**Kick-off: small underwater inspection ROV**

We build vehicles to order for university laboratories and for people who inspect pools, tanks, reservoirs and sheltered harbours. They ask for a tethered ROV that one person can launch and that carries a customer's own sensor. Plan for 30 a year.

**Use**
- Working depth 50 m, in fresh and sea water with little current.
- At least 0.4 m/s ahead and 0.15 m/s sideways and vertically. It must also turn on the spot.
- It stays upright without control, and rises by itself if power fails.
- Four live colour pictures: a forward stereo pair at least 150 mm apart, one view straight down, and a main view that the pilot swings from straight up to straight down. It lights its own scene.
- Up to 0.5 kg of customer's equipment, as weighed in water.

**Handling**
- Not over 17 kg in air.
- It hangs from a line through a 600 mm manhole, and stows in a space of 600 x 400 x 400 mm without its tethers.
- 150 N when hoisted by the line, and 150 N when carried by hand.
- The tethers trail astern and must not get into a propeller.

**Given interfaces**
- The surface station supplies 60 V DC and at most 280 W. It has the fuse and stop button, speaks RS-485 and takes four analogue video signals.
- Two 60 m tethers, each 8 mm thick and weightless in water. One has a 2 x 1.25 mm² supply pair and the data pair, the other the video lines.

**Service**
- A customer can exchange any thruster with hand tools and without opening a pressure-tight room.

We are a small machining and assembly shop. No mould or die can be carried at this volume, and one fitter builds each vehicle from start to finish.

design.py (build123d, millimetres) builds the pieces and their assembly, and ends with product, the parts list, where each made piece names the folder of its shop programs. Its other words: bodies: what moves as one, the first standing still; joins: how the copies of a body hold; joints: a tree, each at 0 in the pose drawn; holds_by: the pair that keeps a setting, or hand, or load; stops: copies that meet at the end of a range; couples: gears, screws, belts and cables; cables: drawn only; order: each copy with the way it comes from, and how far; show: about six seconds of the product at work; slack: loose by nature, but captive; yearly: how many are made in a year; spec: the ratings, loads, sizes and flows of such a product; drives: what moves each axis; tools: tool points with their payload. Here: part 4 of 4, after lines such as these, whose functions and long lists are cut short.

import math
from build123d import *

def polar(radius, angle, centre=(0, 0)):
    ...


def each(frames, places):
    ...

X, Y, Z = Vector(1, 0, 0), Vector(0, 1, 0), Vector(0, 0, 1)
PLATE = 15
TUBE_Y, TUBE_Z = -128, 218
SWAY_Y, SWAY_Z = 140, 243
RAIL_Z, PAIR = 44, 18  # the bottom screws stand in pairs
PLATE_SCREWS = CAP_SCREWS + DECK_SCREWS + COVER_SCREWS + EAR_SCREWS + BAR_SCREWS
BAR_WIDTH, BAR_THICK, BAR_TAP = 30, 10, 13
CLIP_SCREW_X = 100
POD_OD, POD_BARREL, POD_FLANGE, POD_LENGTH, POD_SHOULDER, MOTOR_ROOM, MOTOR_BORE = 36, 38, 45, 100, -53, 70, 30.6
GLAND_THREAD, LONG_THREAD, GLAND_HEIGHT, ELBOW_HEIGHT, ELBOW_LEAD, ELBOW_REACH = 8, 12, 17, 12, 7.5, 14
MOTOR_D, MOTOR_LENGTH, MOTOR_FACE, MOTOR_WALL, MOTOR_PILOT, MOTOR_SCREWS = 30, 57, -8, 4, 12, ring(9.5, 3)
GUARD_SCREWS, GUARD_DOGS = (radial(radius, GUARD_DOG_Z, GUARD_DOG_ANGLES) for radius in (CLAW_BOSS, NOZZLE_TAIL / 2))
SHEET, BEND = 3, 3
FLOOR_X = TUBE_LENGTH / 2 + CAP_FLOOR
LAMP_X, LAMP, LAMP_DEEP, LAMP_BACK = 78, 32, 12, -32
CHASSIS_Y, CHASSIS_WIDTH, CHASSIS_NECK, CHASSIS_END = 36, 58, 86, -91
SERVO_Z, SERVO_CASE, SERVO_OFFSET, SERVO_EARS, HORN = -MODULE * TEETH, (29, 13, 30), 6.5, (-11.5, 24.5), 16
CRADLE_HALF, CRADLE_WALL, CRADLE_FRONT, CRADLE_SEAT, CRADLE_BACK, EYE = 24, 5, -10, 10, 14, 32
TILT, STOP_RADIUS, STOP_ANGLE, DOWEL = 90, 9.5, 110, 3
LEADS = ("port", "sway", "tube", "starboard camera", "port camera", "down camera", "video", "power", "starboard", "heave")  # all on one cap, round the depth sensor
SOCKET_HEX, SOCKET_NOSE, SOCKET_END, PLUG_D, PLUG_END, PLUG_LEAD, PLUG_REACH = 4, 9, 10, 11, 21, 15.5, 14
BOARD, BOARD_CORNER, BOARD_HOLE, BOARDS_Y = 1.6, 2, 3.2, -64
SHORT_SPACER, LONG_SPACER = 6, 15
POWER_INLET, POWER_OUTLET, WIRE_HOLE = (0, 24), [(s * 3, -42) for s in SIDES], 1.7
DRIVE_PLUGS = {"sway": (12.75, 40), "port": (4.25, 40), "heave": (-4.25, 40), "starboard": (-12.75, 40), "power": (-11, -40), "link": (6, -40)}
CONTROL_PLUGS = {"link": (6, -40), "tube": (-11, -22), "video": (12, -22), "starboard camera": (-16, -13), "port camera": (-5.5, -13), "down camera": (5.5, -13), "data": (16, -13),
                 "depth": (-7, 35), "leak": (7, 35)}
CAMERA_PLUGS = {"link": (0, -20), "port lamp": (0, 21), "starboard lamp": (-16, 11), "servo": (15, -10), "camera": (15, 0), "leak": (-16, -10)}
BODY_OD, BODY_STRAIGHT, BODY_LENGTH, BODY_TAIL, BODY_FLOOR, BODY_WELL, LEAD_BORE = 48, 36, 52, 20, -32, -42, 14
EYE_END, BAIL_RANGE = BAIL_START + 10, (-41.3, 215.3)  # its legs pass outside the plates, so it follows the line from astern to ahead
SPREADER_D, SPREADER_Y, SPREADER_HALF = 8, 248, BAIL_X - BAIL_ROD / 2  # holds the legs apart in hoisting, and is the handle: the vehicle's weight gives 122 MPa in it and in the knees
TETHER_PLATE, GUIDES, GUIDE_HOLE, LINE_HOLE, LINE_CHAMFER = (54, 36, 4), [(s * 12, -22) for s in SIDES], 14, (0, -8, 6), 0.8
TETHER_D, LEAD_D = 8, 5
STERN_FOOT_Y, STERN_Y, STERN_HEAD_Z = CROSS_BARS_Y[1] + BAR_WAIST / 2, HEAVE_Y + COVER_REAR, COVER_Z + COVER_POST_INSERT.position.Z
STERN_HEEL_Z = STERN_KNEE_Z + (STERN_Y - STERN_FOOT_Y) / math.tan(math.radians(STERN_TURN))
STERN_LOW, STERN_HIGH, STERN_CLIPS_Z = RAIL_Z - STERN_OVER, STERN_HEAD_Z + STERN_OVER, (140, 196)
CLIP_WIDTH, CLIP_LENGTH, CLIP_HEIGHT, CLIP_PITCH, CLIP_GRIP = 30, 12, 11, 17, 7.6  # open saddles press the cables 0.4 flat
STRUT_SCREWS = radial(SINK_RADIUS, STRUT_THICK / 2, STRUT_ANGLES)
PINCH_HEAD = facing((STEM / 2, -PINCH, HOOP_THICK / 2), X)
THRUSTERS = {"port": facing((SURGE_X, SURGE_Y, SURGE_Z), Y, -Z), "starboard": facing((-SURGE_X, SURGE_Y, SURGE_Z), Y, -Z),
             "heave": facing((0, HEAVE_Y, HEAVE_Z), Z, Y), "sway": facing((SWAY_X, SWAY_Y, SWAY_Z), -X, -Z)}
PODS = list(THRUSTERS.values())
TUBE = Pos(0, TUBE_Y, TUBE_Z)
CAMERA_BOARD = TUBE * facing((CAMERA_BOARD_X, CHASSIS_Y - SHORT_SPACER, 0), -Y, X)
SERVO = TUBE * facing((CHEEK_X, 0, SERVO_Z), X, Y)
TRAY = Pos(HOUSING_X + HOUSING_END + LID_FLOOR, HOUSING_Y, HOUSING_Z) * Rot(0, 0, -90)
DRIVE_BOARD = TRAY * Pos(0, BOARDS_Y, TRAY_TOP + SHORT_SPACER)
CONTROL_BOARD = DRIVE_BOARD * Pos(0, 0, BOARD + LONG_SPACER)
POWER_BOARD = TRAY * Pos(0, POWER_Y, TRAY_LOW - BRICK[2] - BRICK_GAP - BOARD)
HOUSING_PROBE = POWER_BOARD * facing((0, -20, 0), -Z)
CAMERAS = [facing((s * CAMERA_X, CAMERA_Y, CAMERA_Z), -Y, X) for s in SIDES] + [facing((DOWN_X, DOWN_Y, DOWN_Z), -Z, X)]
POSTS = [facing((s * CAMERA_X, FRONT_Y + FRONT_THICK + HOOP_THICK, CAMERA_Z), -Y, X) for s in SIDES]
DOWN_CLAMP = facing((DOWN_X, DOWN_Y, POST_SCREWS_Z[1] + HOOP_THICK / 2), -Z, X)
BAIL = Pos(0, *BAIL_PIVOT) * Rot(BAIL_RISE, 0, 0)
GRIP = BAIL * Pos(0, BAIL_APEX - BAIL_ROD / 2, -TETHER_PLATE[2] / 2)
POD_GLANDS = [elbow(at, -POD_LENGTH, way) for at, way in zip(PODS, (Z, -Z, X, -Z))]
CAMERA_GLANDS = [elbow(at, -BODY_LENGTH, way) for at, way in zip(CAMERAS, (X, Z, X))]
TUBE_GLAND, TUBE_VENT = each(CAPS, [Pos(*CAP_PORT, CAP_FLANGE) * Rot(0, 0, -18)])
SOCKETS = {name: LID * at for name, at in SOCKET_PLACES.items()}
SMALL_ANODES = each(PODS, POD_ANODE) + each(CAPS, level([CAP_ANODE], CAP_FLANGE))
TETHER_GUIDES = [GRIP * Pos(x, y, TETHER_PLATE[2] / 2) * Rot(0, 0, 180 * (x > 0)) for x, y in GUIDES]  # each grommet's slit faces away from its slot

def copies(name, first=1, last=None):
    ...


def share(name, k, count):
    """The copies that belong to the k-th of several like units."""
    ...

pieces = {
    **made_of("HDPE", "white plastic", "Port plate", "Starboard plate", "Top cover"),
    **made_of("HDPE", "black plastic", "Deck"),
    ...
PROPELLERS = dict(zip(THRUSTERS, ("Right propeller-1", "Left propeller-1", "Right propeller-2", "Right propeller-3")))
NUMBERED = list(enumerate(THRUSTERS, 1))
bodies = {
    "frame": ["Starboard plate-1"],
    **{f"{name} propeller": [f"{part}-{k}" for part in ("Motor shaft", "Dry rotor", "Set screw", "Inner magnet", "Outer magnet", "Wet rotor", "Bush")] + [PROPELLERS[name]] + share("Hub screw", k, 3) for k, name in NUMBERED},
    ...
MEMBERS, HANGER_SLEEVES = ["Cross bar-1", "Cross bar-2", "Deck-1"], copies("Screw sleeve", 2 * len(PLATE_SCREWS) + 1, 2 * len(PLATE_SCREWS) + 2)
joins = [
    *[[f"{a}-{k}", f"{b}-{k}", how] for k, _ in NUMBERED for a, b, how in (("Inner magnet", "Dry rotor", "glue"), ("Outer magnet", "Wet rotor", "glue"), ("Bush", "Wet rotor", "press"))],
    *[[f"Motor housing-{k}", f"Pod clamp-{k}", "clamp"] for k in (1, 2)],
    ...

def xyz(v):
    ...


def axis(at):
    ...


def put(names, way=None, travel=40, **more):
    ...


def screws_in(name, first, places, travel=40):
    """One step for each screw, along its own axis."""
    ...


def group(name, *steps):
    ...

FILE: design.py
def thruster_steps(k, name):
    at = THRUSTERS[name]
    aft, out = axis(at), at.x_axis.direction
    shroud = {"heave": "Heave duct-1", "sway": "Sway duct-1"}.get(name, f"Nozzle-{k}")
    clamp = [put(f"Pod clamp-{k}", -aft, 70), put(f"Pod clamp screw-{k}", Z)] if shroud.startswith("Nozzle") else []
    return [
        group(f"{name} dry rotor", put(f"Dry rotor-{k}"), put(f"Inner magnet-{k}", aft)),
        group(f"{name} can", put(f"Can-{k}"), put(f"Can O-ring-{k}", -aft)),
        group(f"{name} wet rotor", put(f"Wet rotor-{k}"), put(f"Bush-{k}", -aft), put(f"Outer magnet-{k}", -aft), put(PROPELLERS[name], aft, 50), put(share("Hub screw", k, 3), aft)),
        group(f"{name} pod", put(f"Motor housing-{k}"), put(f"Pod penetrator-{k}", -aft)),  # the lead's tails reach out of the mouth, and are plugged to the motor before the pod slides home
        group(f"{name} thruster", put(f"Strut ring-{k}"), put(f"Pod O-ring-{k}", -aft), put([f"Motor-{k}", f"Motor shaft-{k}"], -aft), put(share("Motor screw", k, 3), aft),
              put(f"@{name} dry rotor", aft), put(f"Set screw-{k}", out), put(f"@{name} pod", -aft, 80), put(f"@{name} can", aft),
              put(share("Can screw", k, 4), aft, 70), put(f"@{name} wet rotor", aft, 50), put(f"Thrust washer-{k}", aft), put(f"Propeller nut-{k}", aft),
              *clamp, *anode_steps(k), put(shroud, aft, 280), *screws_in("Strut screw", 4 * k - 3, each([at], STRUT_SCREWS)),
              *([put(f"Duct grille-{k - 2}", aft)] if k > 2 else [])),
    ]


def anode_steps(k):
    return [put(f"{name}-{k}", axis(SMALL_ANODES[k - 1])) for name in ("Small anode", "Small anode screw")]


def surge_steps(k, name, side):
    claws = each([THRUSTERS[name]], GUARD_SCREWS)
    return [group(f"{name} guard", put(f"Propeller guard-{k}"), *screws_in("Guard insert", 2 * k - 1, claws)),
            group(f"{name} surge unit", put(f"@{name} thruster"), put(f"@{name} guard", Y), *screws_in("Guard screw", 2 * k - 1, claws),
                  put(f"{name.capitalize()} bracket-1", side * X), put(share("Saddle screw", k, 2), side * X))]


def led(names, *moves):
    """A step of several straight moves, from its place outward."""
    return {**put(names), "path": [xyz(move) for move in moves]}


def camera_steps(k):
    ahead = axis(CAMERAS[k - 1])
    return [group(f"window {k}", put(f"Camera window-{k}"), put(f"Window O-ring-{k}", -ahead)),
            group(f"camera {k}", put(f"Camera body-{k}"), put(f"Stereo penetrator-{k}" if k < 3 else "Camera penetrator-1", -ahead), put(f"Camera module-{k}", ahead), put(share("Module screw", k, 2), ahead),
                  put(f"@window {k}", ahead), put(f"Bezel-{k}", ahead), put(share("Bezel screw", k, 4), ahead))]


def lamp_steps(k, holder):
    return group(f"lamp {k}", put(holder), put(f"Lamp-{k}", -Y), put(share("Lamp screw", k, 2), -Y))


def connectors(kind):
    return copies(f"Thruster {kind}", 1, 4) + copies(f"Camera {kind}", 1, 3) + [f"{name} {kind}-1" for name in ("Tube", "Video", "Power")]


# In service every lead and both tethers unplug from the electronics housing, through the port window. With the four saddles off and the split grommets out, the tethers lift away with their plugs.
# The surge propellers come off through the nozzles' mouths, once a guard's two screws are backed out from below.
# The heave and sway thrusters, once lifted out, slide from the open end of their ducts when the four strut screws are out.
# With the stern post's upper screw out and the cover off, the heave thruster lifts out with its lead; with the upper float and the port plate off too, so does the sway thruster.
# With the starboard plate off, that side's cap and the camera tube slide away: lamps, camera and board stay wired on the port cap's chassis.
# With its clamp off, the electronics housing drops out underneath. Two screws in the jacking threads push the tube off, and the boards stay wired on their cap.
order = [
    *[step for k, name in NUMBERED for step in thruster_steps(k, name)],
    *surge_steps(1, "port", 1), *surge_steps(2, "starboard", -1),
    group("saddle", put("Housing saddle-1"), put(copies("Saddle insert", 1, 2), Z)),
    group("deck", put("Deck-1"), put(copies("Deck insert", 1, 3) + ["Frame pin-3"], -X), put(copies("Deck insert", 4, 6) + ["Frame pin-7"], X), put(copies("Bracket insert", 1, 6), -Z), put(HANGER_SLEEVES, Z),
          put("@saddle", -Z), put(copies("Housing saddle screw", 1, 2), Z), put("Heave dog screw-1", -Y), put("@heave thruster", Z, 60), put("@port surge unit", -Z, 80), put(share("Bracket screw", 1, 3), -Z, 90),
          put("@starboard surge unit", -Z, 80), put(share("Bracket screw", 2, 3), -Z, 90), put("Lower float-1", Z, 130)),
    group("cover", put("Top cover-1"), put(copies("Cover insert", 1, 3), -X), put(copies("Cover insert", 4, 6), X), put("Stern insert-1", Y)),
    group("stern post", put("Stern post-1"), put(copies("Clinch nut", 1, 2), -Y), put("Stern float-1", -Y)),
    *[group(f"{name} plate", put(f"{name.capitalize()} plate-1"), put(share("Screw sleeve", k, len(PLATE_SCREWS)), s * X), put(f"Pivot flange-{k}", -s * X))
      for k, s, name in ((1, -1, "starboard"), (2, 1, "port"))],
    *[group(f"cross bar {k}", put(f"Cross bar-{k}"), put(f"Frame pin-{k}", -X), put(f"Frame pin-{k + 4}", X)) for k in (1, 2)],

    group("cradle", put("Cradle-1"), put("Trunnion-1", X), put("Trunnion-2", -X), put("Lead bush-1", -X), put("Stop pin-1", -X), put("Cradle gear-1", X), put(copies("Cradle gear screw", 1, 2), X),
          put("Tilt camera-1", -Y), put(copies("Tilt camera screw", 1, 4), Y)),
    group("servo cheek", put("Servo cheek-1"), put(["Bearing outer ring-1", "Bearing inner ring-1"], -X), put(["Servo-1", "Servo horn-1"], X), put(copies("Servo screw", 1, 2), X),
          put("Servo gear-1", -X), put(copies("Servo gear screw", 1, 2), -X)),
    group("stop cheek", put("Stop cheek-1"), put(["Bearing outer ring-2", "Bearing inner ring-2"], X), put(copies("Stop pin", 2, 3), X)),
    group("tilt unit", put("@cradle"), put("@servo cheek", X), put("@stop cheek", -X)),
    lamp_steps(1, "Lamp carrier-1"), lamp_steps(2, "Short carrier-1"),
    group("chassis", put("Chassis-1"), put("Lamp pad-1", -X), put("Desiccant-1", Y), put(copies("Desiccant screw", 1, 2), Y), put("@lamp 2", -Y), put(copies("Short carrier screw", 1, 2), X, 80)),
    group("starboard cap", put("Tube cap-2"), put(copies("Tube O-ring", 3, 4), X), put(["Vent plug-1", "Frame pin-4"], -X), *anode_steps(6), put(copies("Chassis pin", 1, 2), X)),
    group("camera housing", put("Tube cap-1"), put(copies("Tube O-ring", 1, 2), -X), put(["Tube penetrator-1", "Frame pin-8"], X), *anode_steps(5), put("Leak probe-1", -X), put("@chassis", -X), put(copies("Chassis screw", 1, 2), -X),
          put("@lamp 1", -X), put(copies("Carrier screw", 1, 2), -X, 80), put(copies("Short spacer", 1, 4), -Y), put("Camera board-1", -Y), put(copies("Board screw", 1, 4), -Y),
          put("@tilt unit", Z, 100), put(copies("Cheek screw", 1, 4), Y), put("Camera tube-1", -X, 240), put("@starboard cap", -X, 70)),

    group("converter", put("Converter-1"), put("Power board-1", -Z), put(copies("Power board screw", 1, 4) + ["Leak probe-2"], -Z)),
    group("blind cap", put("Blind cap-1"), put(copies("Housing O-ring", 3, 4), X), put(["Vent plug-2", "Anode-1"], -X), put("Anode screw-1", -X), put("Desiccant-2", X), put(copies("Desiccant screw", 3, 4), X)),
    group("electronics housing", put("Electronics cap-1"), put(copies("Housing O-ring", 1, 2), -X), put(["Depth sensor-1"] + connectors("socket"), X), put(copies("Socket nut", 1, len(LEADS)), -X),
          put("Tray-1", -X), put(copies("Tray screw", 1, 2), -X, 120), put("@converter", -Z), put(copies("Converter screw", 1, 4), Z), put(copies("Short spacer", 5, 8) + ["Bridge pad-1"], Z),
          put("Drive board-1", Z), put(copies("Long spacer", 1, 4), Z), put("Control board-1", Z), put(copies("Board screw", 5, 8), Z),
          put("Electronics tube-1", -X, 140), put(copies("Cap screw", 1, 4), X), put("@blind cap", -X), put(copies("Cap screw", 5, 8), -X)),

    *[step for k in (1, 2, 3) for step in camera_steps(k)],
    *[group(f"clamped camera {k}", put(f"@camera {k}"), put(hoop, -axis(CAMERAS[k - 1]), 80), put(f"Pinch screw-{k}", axis(at * PINCH_HEAD)))
      for k, hoop, at in zip((1, 2, 3), ("Camera post-1", "Camera post-2", "Down clamp-1"), POSTS + [DOWN_CLAMP])],
    group("front bar", put("Front bar-1"), put("Anode-2", X), put("Bar anode screw-1", X), put("@clamped camera 3", Y, 80), put(copies("Post screw", 5, 6), -Y), put("@clamped camera 1", Z, 60), put(copies("Post screw", 1, 2), -Y),
          put("@clamped camera 2", Z, 60), put(copies("Post screw", 3, 4), -Y)),
    group("bail", put("Bail-1"), put("Tether plate-1", -BAIL.y_axis.direction), put("Spreader-1", axis(BAIL)), put(copies("Eye nut", 1, 2), -BAIL.y_axis.direction), put(copies("Rod eye", 1, 2), -BAIL.y_axis.direction)),

    put("@starboard plate"), put("@cross bar 1", X), put("@cross bar 2", X), put(copies("Cross bar screw", 1, 4), -X), put(copies("Cable clip", 1, 2), Z), put(copies("Clip screw", 1, 2), Z),
    put("@deck", X, 280), put(copies("Deck screw", 1, 3), -X), put("@front bar", -Y, 120), put(copies("Front bar screw", 1, 2), -X),
    led("@sway thruster", X * (PLATE + 1), Z * 120), put("Sway dog screw-1", Y),  # it is laid in from above while its lead drops through the float's slot
    put("Upper float-1", Z, 90), put("@camera housing", X, 280), put(copies("Tube screw", 1, 3), -X), put("@cover", Z, 60), put(copies("Cover screw", 1, 3), -X),
    put("@port plate", X), put(copies("Cross bar screw", 5, 8) + copies("Front bar screw", 3, 4) + copies("Deck screw", 4, 6) + copies("Tube screw", 4, 6) + copies("Cover screw", 4, 6), X), put("Sway dog screw-2", Y),
    led("@electronics housing", Z * -22, X * 22 + Y * 6, Z * -140), led("Housing clamp-1", Z * -40, Y * -10, Z * -90), put(copies("Housing clamp screw", 1, 2), -Z, 120),
    led(connectors("plug"), X * 7, Y * -8, X * 60),
    put("@stern post", Y, 120), put(copies("Stern post screw", 1, 2), Y, 100), put(copies("Cable clip", 3, 4), Y), put(copies("Clip screw", 3, 4), Y),
    *[step for k, s, bar in ((1, -1, "Light ballast bar-1"), (2, 1, "Ballast bar-1")) for step in (put(bar, s * X), put(share("Ballast washer", k, 2), -s * X), put(share("Ballast screw", k, 2), -s * X))],
    put("@bail", Y, 220), put(copies("Pivot washer", 1, 2), -Y), put(copies("Eye spacer", 1, 2), -Y),
    *[step for k, s in ((1, -1), (2, 1)) for step in (put(f"Pivot sleeve-{k}", s * X), put(f"Pivot screw-{k}", s * X))],
    put(copies("Tether grommet", 1, 2), axis(BAIL), 10),
]


def run(d, finish, *corners, radius=None, bodies=None):
    """A cable along straights that meet in bends of five diameters' radius, or as much as the straights allow."""
    p = [Vector(c) for c in corners]
    on, ways, lengths = bodies or ["frame"] * len(p), [(b - a).normalized() for a, b in zip(p, p[1:])], [(b - a).length for a, b in zip(p, p[1:])]
    wanted = [0, *((radius or 5 * d) * math.tan(math.radians(a.get_angle(b)) / 2) for a, b in zip(ways, ways[1:])), 0]
    room = [min(1, length / max(a + b, 0.01)) for length, a, b in zip(lengths, wanted, wanted[1:])]
    points = [(on[0], p[0], ways[0])]
    for k in range(1, len(p) - 1):
        reach = wanted[k] * min(room[k - 1], room[k])
        points += [(on[k], p[k] - ways[k - 1] * reach, ways[k - 1]), (on[k], p[k] + ways[k] * reach, ways[k])]
    points.append((on[-1], p[-1], ways[-1]))
    kept = [b for a, b in zip([None] + points, points) if a is None or (a[1] - b[1]).length > 0.5]
    return {"d": d, "finish": finish, "through": [[body, xyz(at), xyz(way)] for body, at, way in kept]}


def cores(colours, *corners):
    """Single wires of 1.2 mm, side by side."""
    return [run(1.2, colour, *[c + (X + Z) * 0.9 * (k - (len(colours) - 1) / 2) for c in corners]) for k, colour in enumerate(colours)]


def spot(frame, *point):
    return (frame * Pos(*point)).position


def straight_on(at, length):
    return spot(at, ELBOW_REACH + length, 0, ELBOW_LEAD)


def to_plug(name, length):
    """The last corner of a lead, so far from its plug's nozzle, and its end."""
    return spot(SOCKETS[name], PLUG_REACH + length, 0, PLUG_LEAD), spot(SOCKETS[name], 0, 0, PLUG_LEAD)


def lead(at, length, *corners):
    """A sheathed lead that leaves its elbow straight for that length."""
    return run(LEAD_D, SHEATH, straight_on(at, -ELBOW_REACH), straight_on(at, length), *corners, radius=3.2 * LEAD_D)


def on_tray(*points):
    return [spot(TRAY, *p) for p in points]


def from_socket(name, length):
    """A socket's dry end, and a point further in."""
    return spot(SOCKETS[name], 0, 0, 2 - LONG_THREAD), spot(SOCKETS[name], 0, 0, -LONG_THREAD - length)


def in_tube(*points):
    return [spot(TUBE, *p) for p in points]


def drive_plug(name, out=-5):
    """A point so far out from the socket's mouth."""
    x, y = DRIVE_PLUGS[name]
    return spot(DRIVE_BOARD, x, y + out * math.copysign(1, y), BOARD + 3)


def control_plug(name, above=0):
    return spot(CONTROL_BOARD, *CONTROL_PLUGS[name], BOARD + 5 + above)


def camera_plug(name, above=0):
    return spot(CAMERA_BOARD, *CAMERA_PLUGS[name], BOARD + 6 + above)


def signal(name, socket, d, lane, *corners):
    """From a socket over the control board's regulators, and down into its plug."""
    plug_y, height = BOARDS_Y + CONTROL_PLUGS[name][1], 32
    return run(d, GREY, *from_socket(socket, 9), *on_tray(*corners, (lane, -30, height), (CONTROL_PLUGS[name][0], plug_y, height)), control_plug(name), radius=3.2 * d)


def motor_tails(at, s, colour):
    """Two turns of slack in the pod's nose."""
    radius, back = 9 + s * 0.6, MOTOR_FACE - MOTOR_LENGTH - 1
    coil = [spot(at, *polar(radius * math.sqrt(2), 45 + 90 * k), -76.5 - 0.8 * k) for k in range(8)]
    return run(1.2, colour, spot(at, 0, s * 0.8, back), spot(at, 0, s * 0.8, -76), spot(at, radius, s * 0.8, -76), *coil, spot(at, radius, s * 0.8, -82.8), spot(at, 0, s * 0.8, -82.8),
               spot(at, 0, s * 0.8, -POD_LENGTH - ELBOW_LEAD), radius=4)


def camera_tail(at, colour, end):
    """Two turns of slack in the well behind a module, so that it is plugged outside the body."""
    inner, outer, top, fall = 0.5, 5.2, BODY_FLOOR - 2.5, 0.7
    coil, bottom = [spot(at, *polar(outer * math.sqrt(2), 45 + 90 * k), top - fall * (k + 1)) for k in range(8)], top - 9 * fall
    return run(0.7, colour, spot(at, inner, 0, BODY_FLOOR), spot(at, inner, 0, top), spot(at, outer, 0, top), *coil, spot(at, outer, 0, bottom), spot(at, inner, 0, bottom),
               spot(at, inner, 0, -BODY_LENGTH - end), radius=2.3)


def tether(name, side, guide_at, y, length):
    """From its plug along the port rail, inboard below the nozzle and up the stern post, gripped by four saddles; then freely through the bail, so that the line takes the pull."""
    lane, guide_x, (knee, end) = side * CLIP_PITCH / 2, guide_at.position.X, to_plug(name, length)
    rail_x, rail_z, post_y = CLIP_SCREW_X + lane, RAIL_Z + (BAR_THICK + CLIP_GRIP) / 2, STERN_Y + SHEET + CLIP_GRIP / 2
    held = [end, knee, (rail_x, y, rail_z), (rail_x, 152, rail_z), (lane, post_y, STERN_HEEL_Z - 13), (lane, post_y, STERN_CLIPS_Z[1] + 33)]
    free = [spot(guide_at, 0, 0, -30), spot(guide_at, 0, 0, 86), (guide_x, 430, 368)]
    return run(TETHER_D, "yellow rubber", *held, *free, bodies=["frame"] * len(held) + ["bail"] * len(free), radius=3.2 * TETHER_D)


SHEATH, RED, BLACK_WIRE, GREY = "black rubber", "red plastic", "black plastic", "grey plastic"
POLES = ((1, RED), (-1, BLACK_WIRE))

# Supply rails. Surface supply, fuse, latching stop button and contactor are at the surface: the button opens the 60 V feed and so stops every drive.
#   60 V  4.6 A  power tether, 60 m of 2 x 1.25 mm2 (1.7 ohm): 52 V are left at the peak load. By an XT30 to the power board: 6.3 A fuse, suppressor, 94 uF, converter
#                its RS-485 pair goes through a suppressor array to the control board, whose watchdog stops the motors after 0.5 s of silence
#   24 V 12.5 A  converter to the drive board through a 10 A fuse; through a 2 A fuse and the ribbon to the control board, by the tube cable to the camera board
#                peak load 9.3 A: four motors at 2.1 A, lamps 0.5 A, cameras, servo and logic 0.4 A
#                braking motors lift it as far as the drive board's suppressor lets them, so the three regulators on it are 42 V types
#   12 V  1 A    regulator on the control board: four cameras
#    5 V  1 A    regulator on the camera board: servo, and through a 3.3 V regulator the compass
#  3.3 V  1 A    regulator on the control board: logic, depth sensor
# Each motor: a DRV8874 bridge on the drive board, limited to 2.1 A, through its own 2 x 0.5 mm2 cable. No brakes, encoders or fans.
# Each bridge mirrors its winding's current, also while that recirculates, as 1 V an ampere, and the controller reads it through the ribbon.
# It stops a thruster after 2 s above 1.6 A, or above 2.2 A x duty at part throttle: a free propeller takes 1.4 A at most, a jammed one 2.1 A, or 3.9 A x duty (2.9 when hot).
# Servo with its potentiometer, lamps, tilt camera, tube leak probe: camera board, and the 12-core tube cable to the control board.
# Fixed cameras, depth sensor, housing leak probe: control board, a lead each. Its line drivers send four pictures up the video tether.
# Both tethers have a jacket of foamed polyethylene: at 8 mm the power tether weighs 49 g a metre and displaces 50 g, so the thrusters carry none of it.
# They leave the stern post above the guarded nozzles and slide in the bail's grommets; their points there ride on the bail
# In fresh water the vehicle floats by about 70 g.
cables = [
    tether("video", -1, TETHER_GUIDES[1], -50, 21),
    tether("power", 1, TETHER_GUIDES[0], -20, 21),
    run(5, "black rope", spot(GRIP, *LINE_HOLE[:2], 0), spot(GRIP, *LINE_HOLE[:2], 20), (0, 342, 318), (0, 430, 343), bodies=["bail"] * 4),

    lead(POD_GLANDS[0], 17, (101, -2, 166), *to_plug("port", 31)),
    lead(POD_GLANDS[1], 69, (40, -4, 52), (62, -4, 66), *to_plug("starboard", 42)),
    lead(POD_GLANDS[2], 24, (38, 2, 95), *to_plug("heave", 34)),
    lead(POD_GLANDS[3], 45, (6, SWAY_Y, 175), (6, 68, 175), (108, 68, 169), (108, -6, 169), *to_plug("sway", 34)),
    lead(CAMERA_GLANDS[0], 29, (132, -122, 147), *to_plug("port camera", 23)),
    lead(CAMERA_GLANDS[1], 19, (-20, -119, 151), (70, -112, 154), *to_plug("starboard camera", 17)),
    run(LEAD_D, SHEATH, spot(CAMERA_GLANDS[2], 0, 0, -GLAND_THREAD), spot(CAMERA_GLANDS[2], 0, 0, 58), (-18, -150, 141), (-14, -146, 72), (70, -134, 72), *to_plug("down camera", 28), radius=19),
    lead(TUBE_GLAND, 45, *to_plug("tube", 17)),

    *[motor_tails(at, s, colour) for at in PODS for s, colour in POLES],
    *[run(2, RED, *from_socket(name, length), *on_tray(*corners), drive_plug(name, 9), drive_plug(name), radius=6) for name, length, corners in
      (("sway", 6, [(6, -13, 20)]), ("port", 9, [(-8, -16, 14)]), ("heave", 10, [(-22, -16, 7)]), ("starboard", 7, [(-24, -12, -14), (-23, -14, 3)]))],
    *[run(1.8, colour, *[p - Y * s * 1.4 for p in from_socket("power", 4)], spot(POWER_BOARD, 2.5 * s, POWER_INLET[1] + 26, -2.6), spot(POWER_BOARD, 2.5 * s, POWER_INLET[1] + 12, -2.6)) for s, colour in POLES],
    *[run(1.8, colour, spot(POWER_BOARD, *pad, 0), spot(POWER_BOARD, *pad, 9), *on_tray((DRIVE_PLUGS["power"][0] - s * 2, -110.5 - s, -9)), drive_plug("power", 6.5 + s) + Y * s * 2, drive_plug("power") + Y * s * 2, radius=5.5)
      for (s, colour), pad in zip(POLES, POWER_OUTLET)],
    run(1.2, GREY, drive_plug("link"), drive_plug("link", 6.5), drive_plug("link", 6.5) + Z * (BOARD + LONG_SPACER), drive_plug("link") + Z * (BOARD + LONG_SPACER)),
    signal("tube", "tube", 2.4, -11),
    signal("starboard camera", "starboard camera", 1.6, -16, (-8, -19, 26)),
    signal("port camera", "port camera", 1.6, -5.5, (12, -18, 27)),
    signal("down camera", "down camera", 1.6, 5.5, (24, -18, 18)),
    signal("video", "video", 2, 12, (24.5, -13, -14), (22, -14, 20)),
    signal("data", "power", 1.2, 16, (25, -11, -18), (28, -20, 4), (22, -21, 25)),
    run(1.6, GREY, *on_tray((0, 0, 0), (0, -14, 0), (-3, -12, 30)), control_plug("depth", 8), control_plug("depth"), radius=5),
    run(1.2, GREY, spot(HOUSING_PROBE, 0, 0, 3), *on_tray((17, -62, -31), (25, -56, -25), (33, -44, -8), (30, -36, 16), (18, -33, 29)), control_plug("leak", 6), control_plug("leak"), radius=4),

    run(3, GREY, spot(TUBE_GLAND, 0, 0, ELBOW_LEAD), spot(TUBE_GLAND, 0, 0, -23), *in_tube((82, 6, -43), (-45, 6, -43)), camera_plug("link", 15), camera_plug("link")),
    *[camera_tail(at * Rot(0, 0, 120 * k), colour, end) for at, end in zip(CAMERAS, (ELBOW_LEAD, ELBOW_LEAD, -GLAND_THREAD)) for k, colour in enumerate((RED, BLACK_WIRE, GREY))],
    *cores((RED, BLACK_WIRE), *in_tube((LAMP_X, -37, 15.5), (LAMP_X, -37, 28), (62, 8, 30), (-48, 8, 30)), camera_plug("port lamp", 13), camera_plug("port lamp")),
    *cores((RED, BLACK_WIRE), *in_tube((-LAMP_X, -37, 15.5), (-LAMP_X, -37, 28), (-84, -8, 26)), camera_plug("starboard lamp", 13), camera_plug("starboard lamp")),
    *cores((BLACK_WIRE, RED, GREY), *in_tube((60, 21, SERVO_Z), (60, 30, SERVO_Z), (58, 26, -41), (-46, 20, -41), (-53, 8, -28)), camera_plug("servo", 13), camera_plug("servo")),
    run(1.8, GREY, *in_tube((-EYE / 2, 0, 0)), camera_plug("camera", CHASSIS_Y - SHORT_SPACER - BOARD - 6), camera_plug("camera"), bodies=["cradle", "frame", "frame"]),
    run(1.2, GREY, *in_tube((FLOOR_X - 3, 14, -40), (-84, 12, -41)), camera_plug("leak", 11), camera_plug("leak")),
]

# At this speed the blades take 0.055 N m, and hub, bush and eddy currents 0.015 N m: 1.4 A, for about 5.1 N of thrust between hoop and grille.
RPM, TORQUE = 2600, 0.075
product = {
    "name": "Inspection ROV",
    "yearly": 30,
    "pieces": pieces,
    "bodies": bodies,
    "joins": joins,
    "joints": [
        *[{"name": f"{name} propeller", "type": "hinge", "on": "frame", "moves": f"{name} propeller", "at": xyz(at.position), "axis": xyz(axis(at))} for name, at in THRUSTERS.items()],
        {"name": "tilt servo", "type": "hinge", "on": "frame", "moves": "servo output", "at": xyz(SERVO.position), "axis": [1, 0, 0], "range": [-TILT, TILT]},
        {"name": "camera tilt", "type": "hinge", "on": "frame", "moves": "cradle", "at": xyz(TUBE.position), "axis": [1, 0, 0], "range": [-TILT, TILT]},
        {"name": "bail", "type": "hinge", "on": "frame", "moves": "bail", "at": xyz(BAIL.position), "axis": [1, 0, 0], "range": list(BAIL_RANGE), "slack": True, "holds_by": "load"},  # the line's pull swings it
    ],
    "stops": [{"joint": "bail", "at": BAIL_RANGE[0], "between": ["Spreader-1", "Port plate-1"]}, {"joint": "bail", "at": BAIL_RANGE[1], "between": ["Spreader-1", "Port plate-1"]}],
    "couples": [{"follows": "camera tilt", "drive": "tilt servo", "ratio": -1, "between": ["Cradle gear-1", "Servo gear-1"]}],
    "drives": [
        *[{"joint": f"{name} propeller", "by": [f"Motor-{k}", f"Motor shaft-{k}"], "rated": TORQUE, "peak": 0.11, "speed": RPM * 6} for k, name in NUMBERED],  # the drivers limit the peak
        {"joint": "tilt servo", "by": ["Servo-1", "Servo horn-1"], "rated": 0.1, "peak": 0.3, "speed": 45},
    ],
    "tools": [{"on": "Tilt camera-1", "at": [0, TUBE_Y - 23, TUBE_Z], "payload_kg": 0}],
    "cables": cables,
    "order": order,
    "show": [
        {"light": True, "seconds": 0.5},
        {"move": {"heave propeller": 1080, "tilt servo": -60, "bail": 15}, "seconds": 1.5},
        {"move": {"port propeller": 1440, "starboard propeller": -1440, "tilt servo": 0, "bail": -3}, "seconds": 1.5},
        {"move": {"sway propeller": 1080, "tilt servo": 60}, "seconds": 1.5},
        {"move": {"port propeller": 2520, "starboard propeller": -360, "heave propeller": 0, "tilt servo": 0, "bail": 0}, "seconds": 1.5},
    ],
    "spec": {"grams": 15000, "volts": 60, "watts": 280, "ip": 68,
             "loads": [{"on": "Tether plate-1", "newtons": 150, "way": xyz(BAIL.y_axis.direction), "at": xyz(spot(GRIP, *LINE_HOLE[:2], 2))},  # it is hoisted by its line
                       {"on": "Spreader-1", "newtons": 150, "way": xyz(BAIL.y_axis.direction), "at": xyz(spot(BAIL, 0, SPREADER_Y, 0))}]},  # and carried by the spreader
}
